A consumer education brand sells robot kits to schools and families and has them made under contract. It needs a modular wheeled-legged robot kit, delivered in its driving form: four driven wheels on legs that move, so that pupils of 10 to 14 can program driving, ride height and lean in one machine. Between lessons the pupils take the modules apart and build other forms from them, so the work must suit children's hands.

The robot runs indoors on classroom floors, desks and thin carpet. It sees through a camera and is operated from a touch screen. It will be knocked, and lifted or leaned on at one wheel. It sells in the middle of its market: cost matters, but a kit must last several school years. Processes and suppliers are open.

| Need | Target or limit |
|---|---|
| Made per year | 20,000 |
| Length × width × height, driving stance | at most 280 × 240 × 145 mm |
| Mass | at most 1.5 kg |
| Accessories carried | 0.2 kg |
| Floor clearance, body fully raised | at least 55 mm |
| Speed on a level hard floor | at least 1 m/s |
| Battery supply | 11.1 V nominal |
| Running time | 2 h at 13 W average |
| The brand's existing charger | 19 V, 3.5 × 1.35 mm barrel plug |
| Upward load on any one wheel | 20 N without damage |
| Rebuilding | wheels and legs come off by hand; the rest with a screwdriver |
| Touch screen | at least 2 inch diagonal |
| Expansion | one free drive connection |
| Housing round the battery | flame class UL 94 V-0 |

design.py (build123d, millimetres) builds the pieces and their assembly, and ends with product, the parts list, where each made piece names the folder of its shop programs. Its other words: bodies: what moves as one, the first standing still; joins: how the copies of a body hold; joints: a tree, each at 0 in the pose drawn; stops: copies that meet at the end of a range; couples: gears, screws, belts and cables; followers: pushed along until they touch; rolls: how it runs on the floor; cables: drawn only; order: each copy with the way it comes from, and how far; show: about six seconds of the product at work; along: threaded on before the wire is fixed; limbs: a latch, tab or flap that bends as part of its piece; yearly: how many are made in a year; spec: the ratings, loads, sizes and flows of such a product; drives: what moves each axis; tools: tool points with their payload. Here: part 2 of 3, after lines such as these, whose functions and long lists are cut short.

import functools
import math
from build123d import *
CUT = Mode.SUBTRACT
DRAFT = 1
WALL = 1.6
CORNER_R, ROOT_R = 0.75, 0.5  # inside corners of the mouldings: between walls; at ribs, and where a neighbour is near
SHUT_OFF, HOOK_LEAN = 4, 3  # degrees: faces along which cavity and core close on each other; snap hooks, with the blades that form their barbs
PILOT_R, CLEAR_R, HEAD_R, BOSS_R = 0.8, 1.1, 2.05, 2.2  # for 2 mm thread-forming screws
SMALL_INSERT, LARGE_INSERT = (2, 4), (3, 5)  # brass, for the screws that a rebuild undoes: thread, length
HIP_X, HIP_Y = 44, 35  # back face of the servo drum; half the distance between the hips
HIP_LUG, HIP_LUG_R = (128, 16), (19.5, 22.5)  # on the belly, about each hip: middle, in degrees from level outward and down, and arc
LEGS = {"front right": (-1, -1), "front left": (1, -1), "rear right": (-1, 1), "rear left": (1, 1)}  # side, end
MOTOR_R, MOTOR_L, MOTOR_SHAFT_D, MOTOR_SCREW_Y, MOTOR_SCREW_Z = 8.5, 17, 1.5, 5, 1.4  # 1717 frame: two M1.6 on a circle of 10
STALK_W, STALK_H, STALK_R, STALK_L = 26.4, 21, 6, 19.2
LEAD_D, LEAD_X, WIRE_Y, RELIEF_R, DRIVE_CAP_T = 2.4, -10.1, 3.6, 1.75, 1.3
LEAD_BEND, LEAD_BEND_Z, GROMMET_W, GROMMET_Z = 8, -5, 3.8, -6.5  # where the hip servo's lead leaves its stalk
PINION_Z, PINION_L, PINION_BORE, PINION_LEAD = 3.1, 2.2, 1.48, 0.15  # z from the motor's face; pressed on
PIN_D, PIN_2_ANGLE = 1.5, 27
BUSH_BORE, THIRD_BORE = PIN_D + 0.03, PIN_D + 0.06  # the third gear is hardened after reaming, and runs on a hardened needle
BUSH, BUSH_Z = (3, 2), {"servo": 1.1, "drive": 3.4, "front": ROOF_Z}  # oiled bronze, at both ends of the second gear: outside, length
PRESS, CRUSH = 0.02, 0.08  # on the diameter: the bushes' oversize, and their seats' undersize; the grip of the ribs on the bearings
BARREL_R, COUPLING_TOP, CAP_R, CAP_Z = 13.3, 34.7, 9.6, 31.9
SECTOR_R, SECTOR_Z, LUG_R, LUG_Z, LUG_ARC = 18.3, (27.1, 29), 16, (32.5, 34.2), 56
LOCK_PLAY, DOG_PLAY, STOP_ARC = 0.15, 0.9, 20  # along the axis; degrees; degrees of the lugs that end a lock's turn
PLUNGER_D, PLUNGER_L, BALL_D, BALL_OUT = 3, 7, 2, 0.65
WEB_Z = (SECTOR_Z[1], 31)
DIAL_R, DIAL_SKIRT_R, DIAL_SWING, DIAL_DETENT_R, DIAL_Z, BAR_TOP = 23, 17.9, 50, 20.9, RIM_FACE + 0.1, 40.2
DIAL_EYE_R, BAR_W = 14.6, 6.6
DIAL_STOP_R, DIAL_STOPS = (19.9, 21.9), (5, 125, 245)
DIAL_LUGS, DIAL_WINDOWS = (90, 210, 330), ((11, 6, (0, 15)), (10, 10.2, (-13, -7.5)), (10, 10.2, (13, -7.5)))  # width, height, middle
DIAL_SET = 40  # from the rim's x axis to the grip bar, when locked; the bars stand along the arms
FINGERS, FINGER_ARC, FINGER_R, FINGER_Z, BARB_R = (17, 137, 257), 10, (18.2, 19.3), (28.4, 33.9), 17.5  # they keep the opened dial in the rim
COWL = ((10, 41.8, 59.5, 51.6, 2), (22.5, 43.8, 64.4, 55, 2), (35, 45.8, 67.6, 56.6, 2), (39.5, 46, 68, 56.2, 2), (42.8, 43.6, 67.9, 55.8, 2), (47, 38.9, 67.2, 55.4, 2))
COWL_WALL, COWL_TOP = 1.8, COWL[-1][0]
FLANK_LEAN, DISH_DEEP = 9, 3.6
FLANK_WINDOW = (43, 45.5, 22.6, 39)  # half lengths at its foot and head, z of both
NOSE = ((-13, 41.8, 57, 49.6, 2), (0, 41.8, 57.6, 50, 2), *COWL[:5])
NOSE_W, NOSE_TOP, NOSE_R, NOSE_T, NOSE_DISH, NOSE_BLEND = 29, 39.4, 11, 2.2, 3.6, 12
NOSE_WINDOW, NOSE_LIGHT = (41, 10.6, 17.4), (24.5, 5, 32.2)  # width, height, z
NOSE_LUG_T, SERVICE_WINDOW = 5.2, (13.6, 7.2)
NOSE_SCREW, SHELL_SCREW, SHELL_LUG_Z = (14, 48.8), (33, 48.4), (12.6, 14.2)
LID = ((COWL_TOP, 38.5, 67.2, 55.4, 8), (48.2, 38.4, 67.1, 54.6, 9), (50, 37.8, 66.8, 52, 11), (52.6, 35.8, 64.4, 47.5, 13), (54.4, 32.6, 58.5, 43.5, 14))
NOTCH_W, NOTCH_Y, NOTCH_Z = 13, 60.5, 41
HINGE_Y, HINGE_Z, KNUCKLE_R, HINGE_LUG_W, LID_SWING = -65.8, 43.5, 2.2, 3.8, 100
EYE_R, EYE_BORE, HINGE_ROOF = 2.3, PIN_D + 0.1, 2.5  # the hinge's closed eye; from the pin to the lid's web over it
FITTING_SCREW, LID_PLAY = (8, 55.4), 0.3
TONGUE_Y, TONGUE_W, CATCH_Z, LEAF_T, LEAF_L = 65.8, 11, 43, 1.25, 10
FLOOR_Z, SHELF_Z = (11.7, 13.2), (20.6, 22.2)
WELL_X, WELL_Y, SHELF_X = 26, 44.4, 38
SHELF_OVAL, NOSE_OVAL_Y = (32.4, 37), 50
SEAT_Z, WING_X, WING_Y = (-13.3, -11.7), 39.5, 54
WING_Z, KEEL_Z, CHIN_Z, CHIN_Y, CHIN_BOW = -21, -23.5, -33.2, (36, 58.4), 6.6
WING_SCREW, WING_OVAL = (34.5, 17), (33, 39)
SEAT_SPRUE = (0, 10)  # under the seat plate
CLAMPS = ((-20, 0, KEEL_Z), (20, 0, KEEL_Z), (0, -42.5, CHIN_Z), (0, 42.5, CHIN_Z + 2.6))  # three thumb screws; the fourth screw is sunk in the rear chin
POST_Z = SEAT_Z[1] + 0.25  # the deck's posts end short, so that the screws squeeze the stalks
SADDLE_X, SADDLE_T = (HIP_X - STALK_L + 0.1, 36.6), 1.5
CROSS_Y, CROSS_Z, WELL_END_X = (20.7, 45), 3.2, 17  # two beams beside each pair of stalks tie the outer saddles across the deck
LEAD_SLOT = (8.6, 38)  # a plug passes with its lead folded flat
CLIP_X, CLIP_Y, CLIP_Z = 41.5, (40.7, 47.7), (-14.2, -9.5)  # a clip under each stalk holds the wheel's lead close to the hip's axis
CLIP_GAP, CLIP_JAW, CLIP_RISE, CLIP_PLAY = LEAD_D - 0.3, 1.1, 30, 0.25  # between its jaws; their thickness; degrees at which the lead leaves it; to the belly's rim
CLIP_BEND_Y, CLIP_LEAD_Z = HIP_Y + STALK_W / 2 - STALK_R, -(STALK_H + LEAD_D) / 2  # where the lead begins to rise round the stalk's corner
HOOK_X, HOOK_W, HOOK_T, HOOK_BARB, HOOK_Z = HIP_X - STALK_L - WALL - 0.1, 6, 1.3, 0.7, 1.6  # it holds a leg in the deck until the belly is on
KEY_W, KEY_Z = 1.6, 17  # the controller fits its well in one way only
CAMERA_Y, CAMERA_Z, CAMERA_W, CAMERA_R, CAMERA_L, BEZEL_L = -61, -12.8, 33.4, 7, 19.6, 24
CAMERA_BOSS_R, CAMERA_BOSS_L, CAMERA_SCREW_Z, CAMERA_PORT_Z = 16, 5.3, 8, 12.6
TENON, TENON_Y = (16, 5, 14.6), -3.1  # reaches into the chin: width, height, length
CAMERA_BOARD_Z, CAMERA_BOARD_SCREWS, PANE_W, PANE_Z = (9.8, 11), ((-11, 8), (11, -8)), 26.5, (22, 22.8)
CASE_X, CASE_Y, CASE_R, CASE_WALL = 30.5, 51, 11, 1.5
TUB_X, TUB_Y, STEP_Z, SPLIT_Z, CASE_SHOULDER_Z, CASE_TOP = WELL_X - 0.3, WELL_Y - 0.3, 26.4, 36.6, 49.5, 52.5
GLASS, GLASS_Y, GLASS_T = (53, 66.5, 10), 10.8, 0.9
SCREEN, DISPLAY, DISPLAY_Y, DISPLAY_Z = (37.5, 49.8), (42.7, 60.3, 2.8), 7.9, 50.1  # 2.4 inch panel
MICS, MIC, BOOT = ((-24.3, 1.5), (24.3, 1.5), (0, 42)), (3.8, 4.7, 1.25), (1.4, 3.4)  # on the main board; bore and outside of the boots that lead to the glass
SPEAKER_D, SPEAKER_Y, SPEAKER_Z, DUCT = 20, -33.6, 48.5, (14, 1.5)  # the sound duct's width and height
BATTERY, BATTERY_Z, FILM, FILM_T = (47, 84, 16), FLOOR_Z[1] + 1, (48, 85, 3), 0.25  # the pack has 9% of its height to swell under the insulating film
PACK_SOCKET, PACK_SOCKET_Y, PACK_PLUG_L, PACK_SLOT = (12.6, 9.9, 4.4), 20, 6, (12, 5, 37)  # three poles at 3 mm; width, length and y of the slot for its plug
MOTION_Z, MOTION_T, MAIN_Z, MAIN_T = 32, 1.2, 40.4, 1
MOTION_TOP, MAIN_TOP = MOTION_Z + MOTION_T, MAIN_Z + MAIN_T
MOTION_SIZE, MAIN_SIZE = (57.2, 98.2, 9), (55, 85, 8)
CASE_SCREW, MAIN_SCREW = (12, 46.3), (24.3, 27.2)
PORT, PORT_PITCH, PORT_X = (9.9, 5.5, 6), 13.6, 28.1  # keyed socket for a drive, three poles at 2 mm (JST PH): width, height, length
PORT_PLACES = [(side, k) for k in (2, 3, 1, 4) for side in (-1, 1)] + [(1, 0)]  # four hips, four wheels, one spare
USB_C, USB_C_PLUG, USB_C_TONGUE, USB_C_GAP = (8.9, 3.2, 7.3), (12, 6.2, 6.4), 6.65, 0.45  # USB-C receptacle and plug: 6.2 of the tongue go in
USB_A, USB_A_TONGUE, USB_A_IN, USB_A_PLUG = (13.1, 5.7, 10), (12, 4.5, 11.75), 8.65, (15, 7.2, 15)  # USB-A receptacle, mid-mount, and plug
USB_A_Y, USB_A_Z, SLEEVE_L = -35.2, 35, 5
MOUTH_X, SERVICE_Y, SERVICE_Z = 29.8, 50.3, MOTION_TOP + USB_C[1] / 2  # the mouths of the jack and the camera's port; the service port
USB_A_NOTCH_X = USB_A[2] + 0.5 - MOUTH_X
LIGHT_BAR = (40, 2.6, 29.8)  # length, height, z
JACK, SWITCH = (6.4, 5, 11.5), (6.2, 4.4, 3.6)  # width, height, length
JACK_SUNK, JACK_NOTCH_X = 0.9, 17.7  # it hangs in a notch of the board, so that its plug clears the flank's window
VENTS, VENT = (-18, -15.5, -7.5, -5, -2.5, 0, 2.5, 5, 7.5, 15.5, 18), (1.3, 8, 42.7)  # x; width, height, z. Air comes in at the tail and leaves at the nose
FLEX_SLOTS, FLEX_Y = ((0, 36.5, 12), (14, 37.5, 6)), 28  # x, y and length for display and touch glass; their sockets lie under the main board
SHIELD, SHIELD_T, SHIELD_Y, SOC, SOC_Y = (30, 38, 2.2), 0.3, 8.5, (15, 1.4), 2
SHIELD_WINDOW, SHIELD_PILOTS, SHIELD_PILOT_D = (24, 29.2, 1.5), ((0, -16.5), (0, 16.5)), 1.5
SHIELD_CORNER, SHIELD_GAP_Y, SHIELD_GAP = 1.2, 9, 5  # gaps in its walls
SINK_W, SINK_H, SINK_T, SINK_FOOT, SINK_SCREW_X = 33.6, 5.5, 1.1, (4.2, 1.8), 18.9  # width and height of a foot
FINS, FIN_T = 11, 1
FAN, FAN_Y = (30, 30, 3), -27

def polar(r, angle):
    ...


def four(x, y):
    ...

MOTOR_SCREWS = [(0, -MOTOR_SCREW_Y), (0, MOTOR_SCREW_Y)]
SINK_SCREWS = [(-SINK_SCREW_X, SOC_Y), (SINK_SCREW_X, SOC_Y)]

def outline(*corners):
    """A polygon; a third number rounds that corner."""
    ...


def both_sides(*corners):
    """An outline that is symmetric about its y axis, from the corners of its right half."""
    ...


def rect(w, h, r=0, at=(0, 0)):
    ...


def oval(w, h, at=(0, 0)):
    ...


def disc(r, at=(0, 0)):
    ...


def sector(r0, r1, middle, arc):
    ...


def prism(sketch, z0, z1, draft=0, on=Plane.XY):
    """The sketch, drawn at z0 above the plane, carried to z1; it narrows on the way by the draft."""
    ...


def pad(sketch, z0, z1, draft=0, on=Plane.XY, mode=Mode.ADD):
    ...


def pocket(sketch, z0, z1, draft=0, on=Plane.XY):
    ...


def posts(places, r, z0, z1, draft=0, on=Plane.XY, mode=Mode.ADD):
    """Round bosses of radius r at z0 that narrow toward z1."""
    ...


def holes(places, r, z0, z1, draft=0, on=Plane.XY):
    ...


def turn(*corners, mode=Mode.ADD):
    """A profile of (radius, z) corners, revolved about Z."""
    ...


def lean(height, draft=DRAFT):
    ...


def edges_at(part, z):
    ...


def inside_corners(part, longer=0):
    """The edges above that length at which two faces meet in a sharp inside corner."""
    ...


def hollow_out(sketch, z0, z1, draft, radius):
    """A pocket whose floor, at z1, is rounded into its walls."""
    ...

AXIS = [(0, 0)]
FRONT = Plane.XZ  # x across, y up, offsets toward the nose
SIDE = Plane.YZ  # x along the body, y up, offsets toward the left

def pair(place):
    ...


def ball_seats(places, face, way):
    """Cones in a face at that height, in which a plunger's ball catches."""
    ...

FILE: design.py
def dial_groove(a):
    """In the dial's skirt; the barb of the rim's finger at that angle runs in it from shut to open."""
    return sector(BARB_R - 0.15, DIAL_SKIRT_R + 1, a - DIAL_SET - DIAL_SWING / 2, DIAL_SWING + FINGER_ARC + 2)


def make_dial():
    bore, foot, eave = LUG_R + 0.3, WEB_Z[1] + LOCK_PLAY, COUPLING_TOP + 0.4
    with BuildPart() as dial:
        turn((bore, foot), (DIAL_SKIRT_R - 0.1, foot), (DIAL_SKIRT_R, DIAL_Z), (DIAL_R, DIAL_Z), (DIAL_R - 0.05, DIAL_Z + 1.3, 0.6), (DIAL_SKIRT_R, DIAL_Z + 2.1, 4), (DIAL_EYE_R + 0.2, DIAL_Z + 0.9, 0.5), (DIAL_EYE_R, eave), (bore - 0.06, eave))
        with BuildPart():  # grip bar
            pad(rect(2 * DIAL_R, BAR_W), DIAL_Z, BAR_TOP + 1, 14)
            turn((0, DIAL_Z), (DIAL_R - 1, DIAL_Z), (DIAL_R - 1, DIAL_Z + 1.4), (12, BAR_TOP, 22), (0, BAR_TOP), mode=Mode.INTERSECT)
        pocket(oval(26, 3), DIAL_Z, BAR_TOP - 1.8, 8)
        pocket(rect(4, 0.5, at=(DIAL_R - 2, 0)), BAR_TOP, DIAL_Z + 1)  # index mark
        for a, (w, h, at) in zip(DIAL_LUGS, DIAL_WINDOWS):  # bayonet lugs, each under a window
            pad(sector(BARREL_R + 0.25, bore + 0.5, a, 38), foot, LUG_Z[0] - LOCK_PLAY)
            pocket(rect(w, h, at=at), LUG_Z[0] - LOCK_PLAY, eave)
        for a in DIAL_STOPS:
            pad(sector(*DIAL_STOP_R, a, STOP_ARC), DIAL_Z, DIAL_Z - 1.3)
        for a in FINGERS:
            pocket(dial_groove(a), LUG_Z[0] - LOCK_PLAY, eave)
        ball_seats([polar(DIAL_DETENT_R, third - DIAL_SET - a) for third in (0, 120, 240) for a in (0, DIAL_SWING)], DIAL_Z, 1)  # shut and open, in each of the three ways that it fits
    return dial.part


# ---------------------------------------------------------------- cowl, lid and chassis

def plan(z, w, middle, flank, r):
    """One row of the cowl or lid: straight flanks and bowed ends."""
    with BuildSketch(Plane.XY.offset(z)) as s:
        with BuildLine():
            for side in (-1, 1):
                Line((side * w, -side * flank), (side * w, side * flank))
                ThreePointArc((side * w, side * flank), (0, side * middle), (-side * w, side * flank))
        make_face()
        fillet(s.vertices(), r)
    return s.sketch.face().outer_wire()


def even(rows, count=13):
    """Rows at even steps, on curves that pass through the given ones and never overshoot them."""
    steps = [math.dist(a[:3], b[:3]) for a, b in zip(rows, rows[1:])]
    rates = [[(v - u) / h for u, v in zip(a, b)] for a, b, h in zip(rows, rows[1:], steps)]
    slopes = [rates[0], *([2 * p * q / (p + q) if p * q > 0 else 0 for p, q in zip(a, b)] for a, b in zip(rates, rates[1:])), rates[-1]]
    out = []
    for i in range(count):
        s, k = i * sum(steps) / (count - 1), 0
        while k < len(steps) - 1 and s > steps[k]:
            s, k = s - steps[k], k + 1
        t, h = s / steps[k], steps[k]
        out.append([(1 + 2 * t) * (1 - t) ** 2 * a + t * (1 - t) ** 2 * h * p + t * t * (3 - 2 * t) * b + t * t * (t - 1) * h * q for a, b, p, q in zip(rows[k], rows[k + 1], slopes[k], slopes[k + 1])])
    return out


@functools.cache
def hull(rows, inset=0.0):
    """A smooth solid through the rows; with an inset, the room inside it, which runs past the lowest row."""
    inner = []
    for k, (z, w, middle, flank, r) in enumerate(rows):
        a, b = rows[max(k - 1, 0)], rows[min(k + 1, len(rows) - 1)]
        slope = math.atan2(a[1] - b[1], b[0] - a[0])
        inner.append((z - inset * (max(math.sin(slope), 0) if k else 0.5), w - inset * math.cos(slope), middle - inset, flank - 0.6 * inset, max(r - inset, 0.8)))
    return Solid.make_loft([plan(*row) for row in even(inner, 2 * len(rows) + 1)])


FLANK = Plane((COWL[0][1], 0, COWL[0][0]), x_dir=(0, 1, 0), z_dir=(math.cos(math.radians(FLANK_LEAN)), 0, -math.sin(math.radians(FLANK_LEAN))))


def flank_window(grow=0.0):
    foot, head, z0, z1 = FLANK_WINDOW
    up = lambda z: (z - COWL[0][0] - DISH_DEEP * math.sin(math.radians(FLANK_LEAN))) / math.cos(math.radians(FLANK_LEAN))
    return both_sides((foot + grow, up(z0) - grow, 4.5 + grow), (head + grow, up(z1) + grow, 4.5 + grow))


def flank_dish(grow=0.0):
    rim = both_sides((COWL[0][3] - 0.2 + grow, 0.6 - grow, 3), (COWL[3][3] + 0.8 + grow, 30.4 + grow, 7))
    return Solid.make_loft([(FLANK.offset(z - grow) * s.face()).outer_wire() for z, s in ((-DISH_DEEP, flank_window(grow)), (0.6 + grow / 2, rim))], ruled=True)


def nose_outline(grow=0.0):
    return outline((NOSE_W - 1.5 + grow, -20), (NOSE_W + 0.4 + grow, NOSE_TOP - 1.5 + grow, NOSE_R + grow), (0, NOSE_TOP + 0.3 + grow, 60), (-NOSE_W - 0.4 - grow, NOSE_TOP - 1.5 + grow, NOSE_R + grow), (1.5 - NOSE_W - grow, -20))


def cowl_room():
    with BuildPart() as room:
        add(hull(COWL, COWL_WALL))
        pocket(outline((-1, COWL_TOP - WALL), (60, COWL_TOP - WALL - lean(60)), (60, 60), (-1, 60)), -80, 80, on=FRONT)
        add(flank_dish(COWL_WALL), mode=CUT)
    return room.part


def make_flank_shell():
    """The left half of the cowl; turned about, it is the right half."""
    foot = COWL[0][0]
    with BuildPart() as shell:
        add(hull(COWL))
        pad(outline((0, foot + 0.1), (60, foot + 0.1 + lean(60, 0.6)), (60, 60), (0, 60)), -80, 80, on=FRONT, mode=Mode.INTERSECT)
        add(cowl_room(), mode=CUT)
        add(flank_dish(), mode=CUT)
        pocket(flank_window(), -DISH_DEEP - COWL_WALL - 0.5, -DISH_DEEP, on=FLANK)
        for end in (-1, 1):  # lugs under the deck
            lug = rect(12, SHELL_LUG_Z[1] - SHELL_LUG_Z[0], at=(end * (SHELL_SCREW[1] + 3.4), sum(SHELL_LUG_Z) / 2))
            add((prism(lug, SHELL_SCREW[0] - 2.6, 46, -0.6, on=SIDE)) & hull(COWL, 0.9))
            add(prism(rect(3.6, 3, at=(end * (NOTCH_Y + 5.4), NOTCH_Z - 1.52)), 20, 0, 0.5, on=SIDE) & hull(COWL, 0.9))  # rib under the notch
        holes(pair(SHELL_SCREW), CLEAR_R, foot, SHELL_LUG_Z[1] + 1)
        pocket(nose_outline(0.1), -80, 80, on=FRONT)
        pocket(both_sides((CASE_X + 0.5, -CASE_Y - 0.5, CASE_R), (CASE_X + 0.5, CASE_Y + 0.5, CASE_R)), COWL_TOP - 4, 60)
        holes([(-HIP_Y, -0.5), (HIP_Y, -0.5)], 15, 39, 50, on=SIDE)  # over the servo stalks
        holes([(0, 1.5)], 13, 36, 50, on=SIDE)
        for end in (-1, 1):
            pocket(rect(2 * NOTCH_W, 20, 1, at=(0, end * (NOTCH_Y + 10))), 60, NOTCH_Z)  # for the hinge and the catch
            pocket(outline((33, end * 18.5), (44, end * 16.5), (44, end * 31.5), (33, end * 29.5)), 60, COWL_TOP - 0.7)  # finger notch under the lid
        holes(pair(FITTING_SCREW), CLEAR_R, COWL_TOP - 3, 60)
    return shell.part


def nose_depth(x, z):
    """The nose is dished: flush with the cowl at its seam, and blended to its full depth further in."""
    u, v = abs(x) - NOSE_W + NOSE_R, z - NOSE_TOP + NOSE_R
    inside = NOSE_R - math.hypot(max(u, 0), max(v, 0)) - min(max(u, v), 0)
    t = min(max((inside - 1) / NOSE_BLEND, 0), 1)
    return NOSE_DISH * t * t * (3 - 2 * t)

@functools.cache
def nose_form():
    sections = []
    for z, w, middle, flank, _ in even(NOSE, 19):
        bow = (w * w + (middle - flank) ** 2) / (2 * (middle - flank))
        front = [Vector(x, bow - math.sqrt(bow * bow - x * x) - middle + nose_depth(x, z), z) for x in range(-32, 33, 4)]
        back = Wire.make_polygon([front[-1], (32, -40, z), (-32, -40, z), front[0]], close=False)
        sections.append(Wire([Edge.make_spline(front, parameters=[k / 16 for k in range(17)]), *back.edges()]))
    return Solid.make_loft(sections)


def nose_skin(back):
    return Pos(0, back, 0) * nose_form()


def end_panel(opening):
    """Built at the nose, with that opening near its top."""
    with BuildPart() as panel:
        add(nose_form())
        pad(nose_outline(), 42, 70, on=FRONT, mode=Mode.INTERSECT)
        add(nose_skin(NOSE_T), mode=CUT)
        pocket(rect(80, 20, at=(0, SEAT_Z[1] - 9.6)), 40, 70, on=FRONT)
        holes([(0, CAMERA_Z)], CAMERA_BOSS_R + 3, 62, 45, 14, on=FRONT)
        for x in (-NOSE_SCREW[0], NOSE_SCREW[0]):  # lugs under the deck's floor
            add(prism(rect(4.6, NOSE_LUG_T, at=(x, FLOOR_Z[0] + 0.05 - NOSE_LUG_T / 2)), 58, NOSE_SCREW[1] - 2.4, 0.6, on=FRONT) & nose_skin(NOSE_T - 0.6))
        holes([(x, -NOSE_SCREW[1]) for x in (-NOSE_SCREW[0], NOSE_SCREW[0])], PILOT_R + 0.04, FLOOR_Z[0] + 1, FLOOR_Z[0] - NOSE_LUG_T - 1, 0.6)
        pocket(rect(NOSE_WINDOW[0] + 3, NOSE_WINDOW[1] + 3, 6, at=(0, NOSE_WINDOW[2])), 63, 52, 14, on=FRONT)
        pocket(opening, 70, 50, on=FRONT)
    return panel.part


def make_nose_panel():
    return end_panel(rect(*NOSE_LIGHT[:2], 2.2, at=(0, NOSE_LIGHT[2])))


def make_tail_panel():
    return end_panel(rect(*SERVICE_WINDOW, 2.5, at=(0, SERVICE_Z)))  # a plug reaches the service port through it


def make_nose_light():
    """Light guide: it carries the light of a lamp in the controller's end to the bar in the nose."""
    w, h, z = NOSE_LIGHT
    with BuildPart() as guide:
        add(prism(rect(w - 0.1, h - 0.1, 2.15, at=(0, z)), 50, 70, on=FRONT) & nose_form())
        add(nose_skin(NOSE_T + 0.5), mode=CUT)
        add((prism(rect(w + 3, h + 2.4, 2.5, at=(0, z)), 50, 70, on=FRONT) & nose_skin(NOSE_T + 0.03)) - nose_skin(NOSE_T + 1.3))
        add(prism(rect(10, 2.2, 0.8, at=(0, LIGHT_BAR[2] + 0.2)), 65, CASE_Y + 0.6, DRAFT, on=FRONT) & nose_skin(NOSE_T + 0.6))
    return guide.part


def lid_opening(grow=0.0):
    """The outline of the controller's raised top."""
    return both_sides((21.6 + grow, -46.6 - grow, 9 + grow), (21.9 + grow, -26 - grow / 2, 5), (28.6 + grow, -20 - grow / 2, 7), (28.6 + grow, 46.2 + grow, 11.5 + grow))


def sound_notch():
    """In the lid's lip, before the speaker's duct."""
    return prism(rect(DUCT[0] + 2, 2.4, at=(0, -48.4)), CASE_SHOULDER_Z, CASE_TOP - 0.8, SHUT_OFF)


def make_lid():
    top = LID[-1][0]
    with BuildPart() as lid:
        add(hull(LID))
        add(hull(LID, WALL) & prism(rect(100, 150), 40, top - WALL), mode=CUT)
        pad(lid_opening(2.4), top - 1, CASE_SHOULDER_Z + LID_PLAY, DRAFT)  # lip that holds the controller down
        pocket(lid_opening(1.1), top + 0.5, CASE_SHOULDER_Z - 1, 2)
        fillet([e for e in edges_at(lid, top) if e.distance_to(Pos(0, 0, top) * lid_opening(1.1)) < 0.1], 0.9)
        add(sound_notch(), mode=CUT)
        knuckle = outline((HINGE_Y - KNUCKLE_R, HINGE_Z - KNUCKLE_R, 1.9), (HINGE_Y + KNUCKLE_R - 0.3, HINGE_Z - KNUCKLE_R, 1.9), (HINGE_Y + KNUCKLE_R - 0.1, 51), (HINGE_Y + 0.6, 50.4), (HINGE_Y - KNUCKLE_R + 0.15, COWL_TOP + 0.5, 6))
        add(prism(knuckle, 0.3 - NOTCH_W, NOTCH_W - 0.3, on=SIDE) & prism(rect(2 * NOTCH_W - 0.8, 20, at=(0, HINGE_Y)), COWL_TOP + 5, 40, 0.6))
        pocket(rect(2 * HINGE_LUG_W + 0.5, 20, at=(0, HINGE_Y)), 40, HINGE_Z + HINGE_ROOF, 0.6)
        holes([(HINGE_Y, HINGE_Z)], PIN_D / 2 - 0.01, -NOTCH_W, NOTCH_W, on=SIDE)
        pad(rect(TONGUE_W, 1.3, at=(0, TONGUE_Y + 0.65)), COWL_TOP + 0.3, NOTCH_Z + 0.3, 0.6)
        pocket(rect(6, 2.2, at=(0, CATCH_Z + 1.1)), -TONGUE_Y + 1, -TONGUE_Y - 2, on=FRONT)  # the catch's nib springs into this window
    return lid.part


def fitting_bar():
    """The bar under the cowl's ledge that screws the two flank shells together."""
    under = COWL_TOP - WALL - lean(NOTCH_W)
    pad(rect(2 * NOTCH_W - 2, 7.4, 2, at=(0, FITTING_SCREW[1] + 0.3)), under, under - 1.8)
    places = [(-FITTING_SCREW[0], FITTING_SCREW[1]), FITTING_SCREW]
    posts(places, BOSS_R, under - 1, under - 5.6, DRAFT)
    holes(places, PILOT_R + 0.04, under + 0.1, under - 6, 0.6)
    return under


def make_hinge_block():
    """Built at the tail like the catch, and turned about. The lid's pin turns in its closed eye, and the open lid stops on its chin."""
    pin = Vector(-HINGE_Y, HINGE_Z)
    chin = [tuple(pin + Vector(polar(HINGE_ROOF, 90 - LID_SWING)) + Vector(polar(along, -LID_SWING)))[:2] for along in (2, 1)]
    with BuildPart() as block:
        under = fitting_bar()
        pad(outline((58, under), (58, under - 1.8), (59, chin[0][1]), *chin, (pin.X + EYE_R - 0.01, pin.Y), (pin.X, under)), -HINGE_LUG_W, HINGE_LUG_W, on=SIDE)
        posts([(pin.X, pin.Y)], EYE_R, -HINGE_LUG_W, HINGE_LUG_W, on=SIDE)
        holes([(pin.X, pin.Y)], EYE_BORE / 2, -HINGE_LUG_W, HINGE_LUG_W, on=SIDE)
    return block.part


def make_lid_catch():
    with BuildPart() as catch:
        under = fitting_bar()
        face, half = TONGUE_Y - 0.2, NOTCH_W - 1
        pad(rect(2 * half, 3.6, at=(0, NOTCH_Y - 0.3)), under, under - 1.8)
        pad(outline((-half, NOTCH_Y + 1), (-LEAF_L, NOTCH_Y + 1), (-LEAF_L, face - LEAF_T, 0.6), (3, face - LEAF_T), (3, face), (-half, face, 1)), under, under - 3)  # leaf
        pad(outline((4.5, NOTCH_Y + 1), (half, NOTCH_Y + 1), (half, face, 1), (4.5, face)), under, under - 3)
        pad(outline((face, CATCH_Z - 0.4), (face + 1.1, CATCH_Z + 0.3), (face + 1.1, CATCH_Z + 0.65), (face, CATCH_Z + 2)), -2.6, 2.6, on=SIDE)  # nib, ramped both ways; it presses the lid shut
    return catch.part


def stalk_outline(grow=0.0, at=(0, 0)):
    return rect(STALK_W + 2 * grow, STALK_H + 2 * grow, STALK_R + grow, at)


def stalk_seats(open_to):
    """Cuts the beds of the four servo stalks, open upward (1) or downward (-1)."""
    for side in (-1, 1):
        for end in (-1, 1):
            pocket(rect(STALK_W, 2 * STALK_H, STALK_R, at=(end * HIP_Y, open_to * STALK_H / 2)), side * HIP_X, side * (HIP_X - STALK_L - 0.05), 0.6, on=SIDE)


def hook_window(side, end):
    """From the hook's barb up through the deck's floor; it widens on the way, and the hook leans with it."""
    return prism(rect(HOOK_BARB + 0.1, HOOK_W, at=(side * (HOOK_X + HOOK_BARB / 2 + 0.05), end * HIP_Y)), HOOK_Z - 0.05, FLOOR_Z[1] + 0.3, -HOOK_LEAN)


def well_openings():
    """The open ends of the controller's well, and the slot for its key."""
    top = SHELF_Z[1] + 1
    return [prism(rect(2 * WELL_X - 8, 140), top, FLOOR_Z[1], SHUT_OFF), prism(rect(5, KEY_W + 1.4, at=(WELL_X + 1, 0)), top, KEY_Z, SHUT_OFF)]


def deck_ends():
    """The floor's two ends, each with a beam and a clamp post under it."""
    tongues = outline((-19, -51.6), (0, -53.8, 40), (19, -51.6), (19, 51.6), (0, 53.8, 40), (-19, 51.6))
    with BuildPart() as ends:
        pad(rect(2 * WELL_X, 110), *FLOOR_Z)
        for end in (-1, 1):
            pad(rect(2 * HOOK_X - 0.6, WALL, at=(0, end * CROSS_Y[1])), FLOOR_Z[0], CROSS_Z - 1, 0.6)
        posts([c[:2] for c in CLAMPS[2:]], 4, FLOOR_Z[0], POST_Z, 0.6)
        fillet([e for e in inside_corners(ends.part) if e.center().Z > CROSS_Z], CORNER_R)
        add(prism(tongues, POST_Z - 1, FLOOR_Z[1] + 1) + prism(rect(2 * WELL_X + 3, 2 * WELL_Y + 3, 6.6), FLOOR_Z[1] + 1, 0, DRAFT), mode=Mode.INTERSECT)
    return ends.part


def make_deck():
    saddle, clamps = SADDLE_X[1] + 0.5, [c[:2] for c in CLAMPS]
    hook = (HOOK_X - HOOK_T - lean(FLOOR_Z[0], HOOK_LEAN), FLOOR_Z[0]), (HOOK_X + HOOK_BARB, FLOOR_Z[0]), (HOOK_X + HOOK_BARB, 1), (HOOK_X, -0.6), (HOOK_X - HOOK_T + 0.2, -0.6)
    with BuildPart() as deck:
        pad(rect(2 * SHELF_X + 6, 110), *SHELF_Z)  # the shelf, trimmed once the ribs are blended into it
        pad(rect(2 * WELL_X + 3.4, 2 * WELL_Y + 3.4, 6.8), SHELF_Z[0], FLOOR_Z[0], DRAFT)
        for end in (-1, 1):  # cross beams
            pad(rect(2 * saddle + WALL, WALL + 0.2, at=(0, end * CROSS_Y[0])), SHELF_Z[0], CROSS_Z, 0.6)
            pad(rect(2 * saddle + WALL, WALL, at=(0, end * CROSS_Y[1])), SHELF_Z[0], FLOOR_Z[0], 0.6)
        for side in (-1, 1):
            pad(rect(SADDLE_T + 0.2, 2 * CROSS_Y[0], at=(side * (SADDLE_X[0] + SADDLE_T / 2 + 0.1), 0)), FLOOR_Z[0], SEAT_Z[1] + 5.2, 0.6)  # skirt between the stalks
            pad(rect(3, 4, at=(side * (SADDLE_X[0] - 0.5), 0)), FLOOR_Z[0], SEAT_Z[1] + 5.2, 0.6)
            for end in (-1, 1):
                pad(rect(WALL, CROSS_Y[1] - CROSS_Y[0] + 1, at=(side * saddle, end * sum(CROSS_Y) / 2)), SHELF_Z[0], STALK_H / 2 - 3, 0.6)
        posts(clamps[:2], 4, FLOOR_Z[0], POST_Z, 0.6)  # posts for the clamp screws' inserts
        fillet([e for e in inside_corners(deck.part) if e.length > 2.5 or e.center().Z > SHELF_Z[0] - 0.1 or (abs(e.center().Y) < 3 and e.center().Z > 0)], CORNER_R)
        pad(both_sides((SHELF_X - 3, -52, 2), (SHELF_X, -46, 3), (SHELF_X, 46, 3), (SHELF_X - 3, 52, 2)), POST_Z - 1, SHELF_Z[1] + 1, mode=Mode.INTERSECT)
        add(deck_ends())
        hollow_out(rect(2 * WELL_X + 0.3, 2 * WELL_Y + 0.3, 5.2), SHELF_Z[1] + 1, FLOOR_Z[1], DRAFT, CORNER_R)  # the controller's well
        add(well_openings(), mode=CUT)
        for side in (-1, 1):
            pocket(rect(*LEAD_SLOT, 2, at=(side * (WELL_X + 2 + LEAD_SLOT[0] / 2), 0)), SHELF_Z[0] - 1, SHELF_Z[1] + 1)  # way for the leads
            for end in (-1, 1):
                pad(rect(SADDLE_T, STALK_W - 4, at=(side * (SADDLE_X[0] + SADDLE_T / 2), end * (HIP_Y - 4))), FLOOR_Z[0] + 0.5, STALK_H / 2 - 1.8)
                pad(rect(6, 1.5, at=(side * (WELL_END_X + 3), end * (WELL_Y + 0.75))), FLOOR_Z[1], SHELF_Z[1] - 0.3, 0.6)  # the outer beam runs on into the well's end
                pocket(oval(7, 14, at=(side * SHELF_OVAL[0], end * SHELF_OVAL[1])), SHELF_Z[0] - 1, SHELF_Z[1] + 1)
                pocket(oval(9, 16, at=(side * SHELF_OVAL[0], end * SHELF_OVAL[1])), SHELF_Z[1] - 0.5, SHELF_Z[1] + 1)
                add(prism(outline(*[(side * x, z) for x, z in hook]), -60, 60, on=FRONT) & prism(rect(2 * WELL_X, HOOK_W, at=(0, end * HIP_Y)), FLOOR_Z[0], -1, 0.6))
                add(hook_window(side, end), mode=CUT)
                pad(rect(3.6, 2.4, at=(side * SHELL_SCREW[0], end * (CROSS_Y[1] + 1.5))), SHELF_Z[0], SHELL_LUG_Z[1] + 0.2, 0.6)  # joins the beam to the shell screw's post
            pocket(oval(16, 4.4, at=(0, side * NOSE_OVAL_Y)), FLOOR_Z[0] - 1, FLOOR_Z[1] + 1)
        stalk_seats(-1)
        posts(four(*SHELL_SCREW), BOSS_R + 0.1, SHELF_Z[0], SHELL_LUG_Z[1], DRAFT)
        holes(four(*SHELL_SCREW), PILOT_R + 0.04, SHELL_LUG_Z[1], SHELF_Z[1] - 1.1, 0.6)
        holes(four(*NOSE_SCREW), CLEAR_R, FLOOR_Z[0], FLOOR_Z[1])
        holes(clamps, 2.3, FLOOR_Z[1], POST_Z + 9.4, 0.6)
        holes(clamps, 2, POST_Z, POST_Z + 5.2)
        holes(clamps, 1.7, POST_Z, POST_Z + 7.8)
    return deck.part


def lead_clips():
    """Four pairs of jaws on the seat plate's edges, each with a rising bed for a wheel's lead; the stalks shut them."""
    y0, y1 = CLIP_Y
    jaw, bed, radius = (CLIP_GAP + CLIP_JAW) / 2, CLIP_LEAD_Z - LEAD_D / 2, LEAD_BEND + LEAD_D / 2
    knee = CLIP_BEND_Y + lean(radius, CLIP_RISE / 2)
    strip = lambda x0, x1: outline((x0, y0), (x1, y0), (x1, y1), (x0, y1))
    with BuildPart() as clips:
        pad(strip(WING_X - WALL, CLIP_X - jaw), *SEAT_Z)
        pad(strip(WING_X + CLIP_PLAY, CLIP_X + jaw + CLIP_JAW / 2), SEAT_Z[0], CLIP_Z[0], DRAFT)
        pad(outline((y0, SEAT_Z[0]), (y1, SEAT_Z[0]), (y1, bed + lean(y1 - knee, CLIP_RISE), ROOT_R), (knee, bed, radius), (y0, bed, 0.3)), CLIP_X - jaw, CLIP_X + jaw, on=SIDE)
        for x in (CLIP_X - jaw, CLIP_X + jaw):
            pad(oval(CLIP_JAW, y1 - y0 + CLIP_JAW + 0.1, at=(x, (y0 + y1) / 2)), SEAT_Z[0], CLIP_Z[1], 0.6)
        pocket(stalk_outline(0.3, (HIP_Y, 0)), WING_X - WALL, HIP_X, on=SIDE)
        mirror(about=SIDE)
        mirror(about=FRONT)
    return clips.part


def make_seat_plate():
    with BuildPart() as plate:
        pad(rect(2 * WING_X, 2 * WING_Y, 6), *SEAT_Z)
        fillet(edges_at(plate, SEAT_Z[1]), 1.2)
        for x in (SADDLE_X[0] + SADDLE_T / 2, SADDLE_X[1] - 1):
            for place in four(x, HIP_Y):
                pad(rect(SADDLE_T, STALK_W - 1.6, at=place), SEAT_Z[1], SEAT_Z[1] + 3)
        for place in four(SADDLE_X[0] - 1.8 - SADDLE_T / 2, HIP_Y):  # behind the stalk's cap
            pad(rect(SADDLE_T, 12, at=place), SEAT_Z[1], SEAT_Z[1] + 2.8)
        stalk_seats(1)
        add(lead_clips())
        posts([SEAT_SPRUE], 1.5, SEAT_Z[0], CLIP_Z[0], DRAFT)  # the sprue is cut off here, level with the clips' feet
        holes(four(*WING_SCREW), CLEAR_R, *SEAT_Z)
        holes([c[:2] for c in CLAMPS], 1.7, *SEAT_Z)
    return plate.part


def belly_form(inset=0.0):
    """Wings, keel and two chins; with an inset, the room inside them."""
    top = SEAT_Z[0] + inset
    with BuildPart() as form:
        for w, l, r, z, edge in ((WING_X, WING_Y, 6, WING_Z, 2.4), (28, 46, 6, KEEL_Z, 2.4)):
            with BuildPart() as tier:
                pad(rect(2 * (w - inset), 2 * (l - inset), r - inset), top, z + inset, 2)
                fillet(edges_at(tier, z + inset), edge - inset)
        near, far = CHIN_Y[0] + inset, CHIN_Y[1] if not inset else WING_Y - 0.4 - inset
        bow = 0 if inset else CHIN_BOW
        for end in (-1, 1):
            with BuildPart() as chin:
                pad(both_sides((24 - inset, CHIN_Z + inset, 11 - inset), (29 - inset, top)), -end * 30, -end * 60, on=FRONT)
                with BuildSketch(mode=Mode.PRIVATE) as footprint:
                    with BuildLine():
                        Polyline((40, end * (far - bow)), (40, end * near), (-40, end * near), (-40, end * (far - bow)))
                        ThreePointArc((-40, end * (far - bow)), (0, end * far), (40, end * (far - bow))) if bow else Line((-40, end * far), (40, end * far))
                    make_face()
                pad(footprint.sketch, top + 1, CHIN_Z - 1, DRAFT, mode=Mode.INTERSECT)
                fillet([e for e in chin.edges() if e.bounding_box().size.Y < 5 and e.center().Z < top - 0.1], CORNER_R if inset else 1.6)
        if not inset:
            fillet(inside_corners(form.part), CORNER_R)
    return form.part


def chin_recess(end):
    """The hollow in a chin's face in which the camera's boss lies."""
    face = WING_Y - 0.1
    with BuildPart() as recess:
        pad(both_sides((19.5, CHIN_Z + 2.2, 9), (23.5, SEAT_Z[0] + 1)), end * 50, end * 90, on=FRONT)
        pad(outline((-end * face, CHIN_Z), (-end * 90, CHIN_Z), (-end * 90, 0), (-end * (face - 0.4), 0)), -40, 40, on=SIDE, mode=Mode.INTERSECT)
        fillet([e for e in recess.edges() if abs(e.center().Y) < WING_Y and e.center().Z < SEAT_Z[0]], CORNER_R)
    return recess.part


def make_belly():
    seat, ledge = CAMERA_Z - CAMERA_W / 2, CAMERA_Z + TENON_Y - TENON[1] / 2 - 0.02
    camera_screw = [(0, CAMERA_Y - CAMERA_SCREW_Z)]
    with BuildPart() as belly:
        add(belly_form())
        add([belly_form(WALL), chin_recess(-1), chin_recess(1)], mode=CUT)
        for side, end in LEGS.values():  # lugs that stop the arms, each with a rib behind it
            pad(Pos(end * HIP_Y, 0) * sector(*HIP_LUG_R, end * (90 - HIP_LUG[0]) - 90, HIP_LUG[1]), side * (WING_X - 1), side * (HIP_X + 2), on=SIDE)
            pad(rect(6, 1.2, at=(side * (WING_X - 4), end * (HIP_Y - 13))), WING_Z + 1, SEAT_Z[0] - 0.2, 0.6)
        pad(both_sides((6, CAMERA_Y - CAMERA_SCREW_Z - 5.5, 1.5), (9, CAMERA_Y - CAMERA_SCREW_Z - 2, 1.5), (9, -53)), CHIN_Z, CHIN_Z + 2.2)  # tab under the camera
        posts(camera_screw, 3.4, CHIN_Z + 2, seat + 0.13)
        holes(camera_screw, CLEAR_R, CHIN_Z, seat + 1)
        holes(camera_screw, HEAD_R, CHIN_Z, CHIN_Z + 1.8)
        posts(four(*WING_SCREW), BOSS_R, WING_Z + 1, SEAT_Z[0], DRAFT)
        holes(four(*WING_SCREW), PILOT_R + 0.04, SEAT_Z[0], WING_Z + 1.4, 0.6)
        posts([CLAMPS[3][:2]], 4.4, CHIN_Z + 1, CLAMPS[3][2] + WALL, 0.6)
        for x, y, z in CLAMPS:
            posts([(x, y)], 3.4, z + 1, SEAT_Z[0], 0.6)
            holes([(x, y)], 1.95, SEAT_Z[0], z - 1, 0.6)
        holes([CLAMPS[3][:2]], 3.1, CHIN_Z, CLAMPS[3][2], DRAFT)
        for x in (-5, 5):  # the camera's tenon lies on these ribs, under the seat plate
            pad(rect(1.4, 6.4, at=(x, 4.3 - WING_Y)), CHIN_Z + 1, ledge, 0.6)
        pocket(rect(TENON[0] + 0.3, 5, at=(0, 1 - WING_Y)), SEAT_Z[0], ledge, 0.6)
        for place in four(*WING_OVAL):
            pocket(oval(6, 15, at=place), WING_Z - 1, WING_Z + 0.6)
        for end in (-1, 1):
            pocket(oval(16, 4.4, at=(0, end * NOSE_OVAL_Y)), CHIN_Z - 1, CHIN_Z + 0.6)
    return belly.part


# ---------------------------------------------------------------- camera

def camera_outline(inset=0.0):
    return rect(CAMERA_W - 2 * inset, CAMERA_W - 2 * inset, CAMERA_R - inset)


def make_camera_housing():
    half = CAMERA_W / 2
    with BuildPart() as housing:
        pad(camera_outline(), CAMERA_L, 0, 0.6)
        fillet(edges_at(housing, 0), 0.4)
        posts(AXIS, CAMERA_BOSS_R, 0.1, -CAMERA_BOSS_L, DRAFT)
        hollow_out(camera_outline(WALL), CAMERA_L, WALL, 0.6, CORNER_R)
        holes(AXIS, CAMERA_BOSS_R - WALL, WALL + 1, WALL - CAMERA_BOSS_L, DRAFT)
        pad(rect(*TENON[:2], 0.6, at=(0, TENON_Y)), -CAMERA_BOSS_L, -TENON[2], 0.5)
        for x in (-6.6, 6.6):  # ribs behind the tenon
            pad(rect(1.4, 2 * CAMERA_BOSS_R - 5, at=(x, 0)), 1 - CAMERA_BOSS_L, WALL, 0.6)
        fillet([e for e in inside_corners(housing.part) if e.center().Z < -0.5], CORNER_R)
        pocket(rect(TENON[0] - 4.2, TENON[1] - 2.8, 0.5, at=(0, TENON_Y)), WALL + 1 - CAMERA_BOSS_L, 1.4 - TENON[2], 0.6)
        pad(rect(10, 4.4, at=(0, half - 3)), 1 - CAMERA_BOSS_L, 12.6, 0.6)
        pad(rect(5.4, 4.4, at=(0, 3.1 - half)), 1 - CAMERA_BOSS_L, CAMERA_SCREW_Z + 2.7, 0.6)
        pocket(outline((-3.6, -8), (3.6, -8), (3.3, 11, 3.2), (-3.3, 11, 3.2)), -half - 1, 3.6 - half, on=FRONT)  # slot for an accessory
        for x in (-6.6, 6.6):
            pocket(oval(1, 8, at=(x, 8.6)), -half - 1, 0.7 - half, on=FRONT)
        pocket(rect(18, 10.6, 4.5, at=(0, CAMERA_PORT_Z - 0.4)), -half - 1, 0.45 - half, on=SIDE)
        pocket(rect(USB_C[0] + 0.4, USB_C[1] + 0.4, 1.4, at=(0, CAMERA_PORT_Z)), -half - 1, WALL + 0.6 - half, on=SIDE)
        holes([(0, CAMERA_SCREW_Z)], SMALL_INSERT[0] / 2 + 0.5, half + 1, half - 6.5, on=FRONT)
        posts(CAMERA_BOARD_SCREWS, BOSS_R + 0.1, 1 - CAMERA_BOSS_L, CAMERA_BOARD_Z[0], 0.6)
        holes(CAMERA_BOARD_SCREWS, PILOT_R + 0.04, CAMERA_BOARD_Z[0], WALL, 0.6)
    return housing.part


def make_camera_bezel():
    with BuildPart() as bezel:
        pad(camera_outline(-0.1), CAMERA_L, BEZEL_L, DRAFT)
        fillet(edges_at(bezel, BEZEL_L), 1.6)
        for side in (-1, 1):  # finger notches
            pocket(rect(2, 13, 0.6, at=(side * (CAMERA_W / 2 + 0.4), 0)), BEZEL_L + 0.5, BEZEL_L - 2.6, DRAFT)
        pad(camera_outline(WALL + 0.05), CAMERA_L, CAMERA_L - 1.2)  # spigot
        pocket(rect(PANE_W + 1, PANE_W + 1, 3.6), CAMERA_L - 1.2, PANE_Z[1], 4)
        pocket(rect(24.6, 24.6, 2.5), BEZEL_L + 0.1, PANE_Z[0], 8)
    return bezel.part


# ---------------------------------------------------------------- controller

def case_outline(inset=0.0):
    return rect(2 * (CASE_X - inset), 2 * (CASE_Y - inset), CASE_R - inset)


def port_y(k):
    """Six places along each flank, from the nose."""
    return (k - 2.5) * PORT_PITCH


def flank_openings():
    """Side, y, width, foot and head of each opening in the controller's flanks."""
    ports = [(side, port_y(k), PORT[0], MOTION_TOP, MOTION_TOP + PORT[1]) for side, k in PORT_PLACES]
    return [*ports, (-1, USB_A_Y, USB_A[0], USB_A_Z - USB_A[1] / 2, USB_A_Z + USB_A[1] / 2),
            (1, port_y(5), JACK[0], MOTION_TOP - JACK_SUNK, MOTION_TOP + JACK[1] - JACK_SUNK), (-1, port_y(5), SWITCH[0], MOTION_TOP, MOTION_TOP + SWITCH[1])]


def service_recess(way):
    """Above (1) or below (-1) the case's joint; it lets a plug go fully home."""
    back, z = SERVICE_Y + USB_C_GAP - 0.1, SERVICE_Z + way * (USB_C_PLUG[1] / 2 + 0.25)
    return prism(rect(SERVICE_WINDOW[0] - 0.2, 4, at=(0, back)), z, SPLIT_Z, -SHUT_OFF) & prism(rect(30, 10, at=(0, back + 5)), SPLIT_Z, z, 0.6)


def top_notches():
    return [service_recess(1), *(prism(rect(6, w + 0.4, at=(side * CASE_X, y)), SPLIT_Z - 1, head + 0.2, 0.6) for side, y, w, _, head in flank_openings())]


def base_notches():
    notches = [(rect(6, w + 0.3, at=(side * CASE_X, y)), foot) for side, y, w, foot, _ in flank_openings()] + [(rect(USB_C[0] + 0.4, 6, at=(0, CASE_Y)), MOTION_TOP)]
    return [service_recess(-1), *(prism(notch, z - 0.15, SPLIT_Z + 0.1, -SHUT_OFF) for notch, z in notches)]


def vent_slots(end, reach):
    return [prism(oval(*VENT[:2], at=(x, VENT[2])), end * (CASE_Y - CASE_WALL - 0.3), end * reach, on=FRONT) for x in VENTS]


def sound_duct(reach):
    """From the room before the speaker's cone to a slot in the front of the raised top."""
    return prism(rect(*DUCT, 0.5, at=(0, CASE_SHOULDER_Z + 0.15 + DUCT[1] / 2)), 4.4 - SPEAKER_Y, reach, on=FRONT)

def make_controller_top():
    roof = CASE_SHOULDER_Z - CASE_WALL
    with BuildPart() as top:
        pad(case_outline(), SPLIT_Z, CASE_SHOULDER_Z, 0.6)
        pad(lid_opening(0.3), CASE_SHOULDER_Z, CASE_TOP, 6)
        fillet(edges_at(top, CASE_TOP), 0.8)
        skin = top.part + prism(case_outline(), SPLIT_Z, MOTION_Z)
        pocket(case_outline(CASE_WALL), SPLIT_Z, roof, 0.6)
        pocket(lid_opening(-CASE_WALL), roof, DISPLAY_Z, 2)
        pocket(rect(GLASS[0] + 0.3, GLASS[1] + 0.3, GLASS[2] + 0.15, at=(0, GLASS_Y)), CASE_TOP + 1, CASE_TOP - GLASS_T - 0.1)
        pocket(rect(*SCREEN, 0.5, at=(0, GLASS_Y)), DISPLAY_Z - 1, CASE_TOP)
        holes(MICS, 0.7, DISPLAY_Z - 1, CASE_TOP)
        pocket(oval(6, 1.4, at=(FLEX_SLOTS[1][0], 39.5)), DISPLAY_Z - 1, CASE_TOP)  # for the touch glass's flex
        posts([(0, SPEAKER_Y)], SPEAKER_D / 2 + 0.3, DISPLAY_Z, SPEAKER_Z)
        pad(rect(DUCT[0] + 2.4, 9, at=(0, SPEAKER_Y - 7.2)), DISPLAY_Z, SPEAKER_Z)
        holes([(0, SPEAKER_Y)], SPEAKER_D / 2 - 1.6, SPEAKER_Z, CASE_TOP - 1.3, 2)  # room before the speaker's cone
        add(sound_duct(CASE_Y), mode=CUT)
        for place, foot in ((MAIN_SCREW, MAIN_TOP), (CASE_SCREW, MOTION_TOP)):
            add([prism(disc(BOSS_R, at), DISPLAY_Z + 0.2, foot, 0.6) & skin for at in four(*place)])
        holes(four(*MAIN_SCREW), PILOT_R + 0.04, MAIN_TOP, roof, 0.6)
        for at in four(CASE_SCREW[0], CASE_Y - 2):
            pad(rect(2, 2.4, at=at), roof + 0.3, SPLIT_Z + 0.3, 0.6)
        holes(four(*CASE_SCREW), PILOT_R + 0.04, MOTION_TOP, MOTION_TOP + 6.2, 0.6)
        for side in (-1, 1):  # tongues that locate the base
            pad(rect(2, 3.2, at=(side * (CASE_X - CASE_WALL - 0.4), 0)), roof + 0.3, SPLIT_Z, 0.6)
            pad(rect(1.1, 2.8, at=(side * (CASE_X - CASE_WALL - 0.65), 0)), SPLIT_Z, SPLIT_Z - 1.6)
        add(top_notches(), mode=CUT)
        add(vent_slots(-1, CASE_Y + 1) + vent_slots(1, CASE_Y + 1), mode=CUT)
    return top.part


def make_controller_base():
    ledge = STEP_Z + CASE_WALL
    with BuildPart() as base:
        pad(case_outline(), SPLIT_Z, STEP_Z, 0.6)
        pad(rect(2 * TUB_X, 2 * TUB_Y, 5), STEP_Z, FLOOR_Z[1], 0.6)
        fillet(edges_at(base, FLOOR_Z[1]), 1.2)
        pad(rect(3.6, KEY_W, at=(TUB_X + 0.6, 0)), STEP_Z, KEY_Z + 0.3, DRAFT)
        pocket(case_outline(CASE_WALL), SPLIT_Z, ledge, 0.6)
        pocket(rect(2 * (TUB_X - CASE_WALL), 2 * (TUB_Y - CASE_WALL), 3.5), ledge, BATTERY_Z, 0.6)
        posts(four(*CASE_SCREW), BOSS_R - 0.1, ledge, MOTION_Z, 0.6)
        holes(four(*CASE_SCREW), CLEAR_R + 0.06, MOTION_Z, STEP_Z - 0.1, 0.6)
        add(base_notches(), mode=CUT)
        pocket(oval(11, LIGHT_BAR[1], at=(0, LIGHT_BAR[2])), CASE_Y - CASE_WALL - 0.4, CASE_Y + 1, on=FRONT)  # lamp for the nose
        for side in (-1, 1):
            for k in (1, 4):  # the board rests on these ribs when a plug is pushed in
                pad(rect(2.6, 1.2, at=(side * (CASE_X - CASE_WALL - 1), port_y(k) + (k - 2.5) * 2.4)), ledge, MOTION_Z, 0.6)
            pocket(oval(LIGHT_BAR[0] + 0.1, LIGHT_BAR[1] + 0.1, at=(0, LIGHT_BAR[2])), side * (CASE_X - CASE_WALL - 0.4), side * (CASE_X + 1), on=SIDE)
    return base.part


def make_flank_light():
    """Light guide, z out of the controller's flank, from the inside of its wall."""
    with BuildPart() as guide:
        pad(oval(*LIGHT_BAR[:2]), 0, CASE_WALL + 0.3)
        pad(rect(LIGHT_BAR[0] + 3, LIGHT_BAR[1] + 1, 0.8), 0, -1.1)
    return guide.part


def make_shield():
    """Screening frame round processor and flash, soldered to the ground plane. The heat sink is its lid, and goes on after the oven."""
    w, l, h = SHIELD
    t, bend = SHIELD_T, 2 * SHIELD_T
    with BuildPart() as can:
        pad(rect(w - 2 * bend, l - 2 * bend), h - t, h)
        for half, long, on in ((w / 2, l, FRONT), (l / 2, w, SIDE)):
            for s in (-1, 1):
                pad(outline((s * (half - bend - 0.5), h), (s * half, h, bend), (s * half, 0), (s * (half - t), 0), (s * (half - t), h - t, t), (s * (half - bend - 0.5), h - t)), SHIELD_CORNER - long / 2, long / 2 - SHIELD_CORNER, on=on)
        for place in four(w / 2, SHIELD_GAP_Y):
            pocket(rect(2 * bend, SHIELD_GAP, at=place), 0, h)
        pocket(rect(*SHIELD_WINDOW), 0, h)
        holes(SHIELD_PILOTS, SHIELD_PILOT_D / 2, 0, h)
    return can.part


def sink_section():
    """A finned bridge over the shield, on two feet; y is up from the board."""
    half, under, pitch = SINK_W / 2, SHIELD[2], (SINK_W - FIN_T) / (FINS - 1)
    right = [(half - SINK_T, under), (half - SINK_T, 0), (half + SINK_FOOT[0], 0), (half + SINK_FOOT[0], SINK_FOOT[1]), (half, SINK_FOOT[1]), (half, SINK_H)]
    for k in range(FINS // 2):
        x = half - FIN_T - k * pitch
        right += [(x, SINK_H), (x, under + SINK_T), (x + FIN_T - pitch, under + SINK_T), (x + FIN_T - pitch, SINK_H)]
    return [(round(x, 2), round(y, 2)) for x, y in right + [(-x, y) for x, y in right[::-1]]]


def make_heat_sink():
    with BuildPart() as sink:
        pad(outline(*sink_section()), -SHIELD[1] / 2, SHIELD[1] / 2, on=FRONT)
        holes([(x, SOC_Y - SHIELD_Y) for x in (-SINK_SCREW_X, SINK_SCREW_X)], 1, 0, SINK_FOOT[1])  # M2
    return sink.part


def pack_slot():
    return rect(*PACK_SLOT[:2], 1, at=(0, PACK_SLOT[2]))


def make_pack_film():
    """Insulation, stuck under the motion board."""
    with BuildPart() as film:
        pad(rect(*FILM), 0, FILM_T)
        pocket(pack_slot(), 0, FILM_T)
    return film.part


def make_motion_board():
    with BuildPart() as board:
        pad(rect(*MOTION_SIZE), 0, MOTION_T)
        holes(four(*CASE_SCREW), CLEAR_R, 0, MOTION_T)
        pocket(pack_slot(), 0, MOTION_T)
        pocket(rect(20, USB_A[0] + 0.6, 0.8, at=(USB_A_NOTCH_X - 10, USB_A_Y)), 0, MOTION_T)
        pocket(rect(20, JACK[0] + 0.3, 0.8, at=(JACK_NOTCH_X + 10, port_y(5))), 0, MOTION_T)
    return board.part


def make_main_board():
    """A tongue at its tail carries the third microphone."""
    w, l, r = MAIN_SIZE
    with BuildPart() as board:
        pad(outline((w / 2, -l / 2, r), (w / 2, l / 2, r), (4.5, l / 2, 1), (4.5, MICS[2][1] + 3.6, 1), (-4.5, MICS[2][1] + 3.6, 1), (-4.5, l / 2, 1), (-w / 2, l / 2, r), (-w / 2, -l / 2, r)), 0, MAIN_T)
        holes([*four(*MAIN_SCREW), *SINK_SCREWS], CLEAR_R, 0, MAIN_T)
        for x, y, long in FLEX_SLOTS:
            pocket(oval(long, 1.6, at=(x, y)), 0, MAIN_T)
    return board.part


def make_cover_glass():
    with BuildPart() as glass:
        pad(rect(*GLASS, at=(0, GLASS_Y)), 0, GLASS_T)
        holes(MICS, 0.6, 0, GLASS_T)
    return glass.part


# ---------------------------------------------------------------- bought pieces

def screw(d, length, head_d, head_h, point):
    """Pan head with a cross recess; the shank points to -z."""
    with BuildPart() as s:
        turn((0, -length), (d / 2 - point / 2, -length), (d / 2, point - length), (d / 2, 0), (head_d / 2, 0), (head_d / 2, head_h / 2), (head_d * 0.33, head_h), (0, head_h))
        for size in ((head_d * 0.5, d * 0.22), (d * 0.22, head_d * 0.5)):
            pocket(rect(*size), head_h, head_h * 0.35)
    return s.part


def make_tapping_screw(d, length):
    return screw(d, length, 1.9 * d, 0.83 * d, 0.8 * d)


def make_machine_screw(d, length, head_d):
    return screw(d, length, head_d, 0.8 * d, 0.12 * d)  # ISO 7045


def make_thumb_screw(length):
    with BuildPart() as s:
        turn((0, -length), (1.2, -length), (1.5, 0.3 - length), (1.5, 0), (5, 0), *[(5 - 0.35 * (k % 2), 0.6 + 0.5 * k) for k in range(11)], (5, 6.2), (4.5, 6.7), (0, 6.7))
    return s.part


def make_pin(length):
    with BuildPart() as pin:
        posts(AXIS, PIN_D / 2, 0, length)
        chamfer(pin.edges().filter_by(GeomType.CIRCLE), 0.15)
    return pin.part


def make_ring(bore, outside, width):
    with BuildPart() as ring:
        posts(AXIS, outside / 2, 0, width)
        if bore:
            holes(AXIS, bore / 2, 0, width)
    return ring.part


def make_bush():
    return make_ring(BUSH_BORE, BUSH[0] + PRESS, BUSH[1])


def make_insert(d, length):
    with BuildPart() as insert:
        turn((d / 2, 0), (d / 2 + 0.5, 0), (d / 2 + 0.5, -length), (d / 2, -length))
    return insert.part


def make_inner_ring(bearing):
    return make_ring(bearing[0], bearing[0] + 1.4, bearing[2])


def make_outer_ring(bearing):
    return make_ring(bearing[0] + 1.5, bearing[1], bearing[2])


def make_motor():
    with BuildPart() as can:
        turn((0, -MOTOR_L), (MOTOR_R, -MOTOR_L, 0.5), (MOTOR_R, 0, 0.5), (3, 0), (3, 1), (MOTOR_SHAFT_D / 2 + 0.02, 1), (MOTOR_SHAFT_D / 2 + 0.02, 2 - MOTOR_L), (0, 2 - MOTOR_L))
        holes(MOTOR_SCREWS, 0.8, 0, -3)
    return can.part


def make_motor_shaft():
    with BuildPart() as shaft:
        posts(AXIS, MOTOR_SHAFT_D / 2, 2.1 - MOTOR_L, PINION_Z + PINION_L)
    return shaft.part


def make_strain_relief():
    """Moulded on the wheel drive's lead; it snaps into the cap, whose inside lies on z = 0."""
    bore, lip = LEAD_D / 2, RELIEF_R + 0.45
    with BuildPart() as sleeve:
        turn((bore, 0.8), (RELIEF_R - 0.1, 0.8), (lip, 0), (RELIEF_R, 0), (RELIEF_R, -DRIVE_CAP_T), (lip, -DRIVE_CAP_T), (lip, -DRIVE_CAP_T - 0.5), (bore, -DRIVE_CAP_T - 0.5))
    return sleeve.part


def make_grommet():
    """Moulded on the hip servo's lead; it slides into the slot in the stalk, and its flanges take a pull."""
    outside, inside = 0.05 - STALK_W / 2, 1.7 - STALK_W / 2
    with BuildPart() as grommet:
        pad(rect(inside - outside, GROMMET_W, at=((inside + outside) / 2, 0)), 0.05 - STALK_L, GROMMET_Z)
        pad(rect(1, GROMMET_W + 1.6, at=(inside + 0.5, 0)), 1.1 - STALK_L, GROMMET_Z)
        pad(rect(0.5, GROMMET_W + 1.6, at=(outside - 0.25, 0)), 2.2 - STALK_L, GROMMET_Z)
        with Locations(FRONT * Pos(LEAD_X - LEAD_BEND, LEAD_BEND_Z)):
            Torus(LEAD_BEND, LEAD_D / 2, mode=CUT)
    return grommet.part


def make_plunger():
    """Its mouth lies on z = 0."""
    with BuildPart() as body:
        turn((0, -PLUNGER_L), (PLUNGER_D / 2 - 0.2, -PLUNGER_L), (PLUNGER_D / 2, 0.2 - PLUNGER_L), (PLUNGER_D / 2, 0), (BALL_D / 2 - 0.06, 0), (BALL_D / 2 + 0.03, -0.3), (BALL_D / 2 + 0.03, -BALL_D - 0.05), (0, -BALL_D - 0.05))
    return body.part


def make_plunger_ball():
    with BuildPart() as ball, Locations((0, 0, BALL_OUT - BALL_D / 2)):
        Sphere(BALL_D / 2)
    return ball.part


def make_block(w, l, h, r=0.0):
    with BuildPart() as block:
        pad(rect(w, l, r), 0, h)
    return block.part


def make_speaker():
    with BuildPart() as speaker:
        turn((0, -0.6), (3.5, -1.2), (SPEAKER_D / 2 - 1.6, -0.4), (SPEAKER_D / 2 - 1.6, 0), (SPEAKER_D / 2, 0), (SPEAKER_D / 2, -1.1), (8, -2.2), (5, -2.2), (5, -3.5), (0, -3.5))
    return speaker.part


def make_fan():
    """Blower: it draws air in from above, and blows it out at -y."""
    with BuildPart() as fan:
        pad(rect(*FAN[:2], 2), 0, FAN[2])
        holes(AXIS, 10, FAN[2], 0.6)
        pocket(rect(FAN[0] - 4, FAN[1] / 2, at=(0, -FAN[1] / 4)), 0.6, FAN[2] - 0.4)
        posts(AXIS, 5.5, 0.6, FAN[2] - 0.2)
    return fan.part


def usb_c_shell(z, on=Plane.XY):
    """USB-C receptacle with its mouth at z."""
    pad(rect(*USB_C[:2], 1.2), z - USB_C[2], z, on=on)
    pocket(oval(8.3, 2.56), z - 6.3, z, on=on)


def make_service_port():
    with BuildPart() as port:
        usb_c_shell(0)
    return port.part


def make_camera_plug():
    """Angled USB-C plug; its tongue points to -z, and the lead leaves through a sleeve at +x."""
    w, h, long = USB_C_PLUG
    with BuildPart() as plug:
        pad(rect(w, h, 2.6), 0, long)
        fillet(edges_at(plug, long), 1.8)
        pad(oval(8.3, 2.56), 0, -USB_C_TONGUE)
        posts([(0, long / 2)], 2.5, w / 2 - 1.5, w / 2 + 6, 5, on=SIDE)
    return plug.part


def make_camera_port():
    """USB-A receptacle with its mouth at z = 0; its wings lie on the board."""
    with BuildPart() as port:
        pad(rect(*USB_A[:2], 0.6), -USB_A[2], 0)
        pad(rect(USB_A[0] + 4, 0.3, at=(0, MOTION_TOP - USB_A_Z + 0.15)), -8, -5)
        pocket(rect(*USB_A_TONGUE[:2]), -USB_A_IN - 0.2, 0)
    return port.part


def make_host_plug():
    """USB-A plug on the camera's lead; the port's mouth lies on z = 0."""
    root = USB_A_TONGUE[2] - USB_A_IN
    with BuildPart() as plug:
        pad(rect(*USB_A_PLUG[:2], 1.6), root, root + USB_A_PLUG[2])
        fillet(edges_at(plug, root + USB_A_PLUG[2]), 1.2)
        pad(rect(*USB_A_TONGUE[:2]), root, -USB_A_IN)
        posts(AXIS, 2.4, root + USB_A_PLUG[2], root + USB_A_PLUG[2] + SLEEVE_L, 5)
    return plug.part


def port_key(grow=0.0):
    """The section of a drive's plug; the rib on top keys it."""
    return both_sides((3.9 + grow, -2.1 - grow), (3.9 + grow, 1.5 + grow), (1.2 + grow, 1.5 + grow), (1.2 + grow, 2.2 + grow))
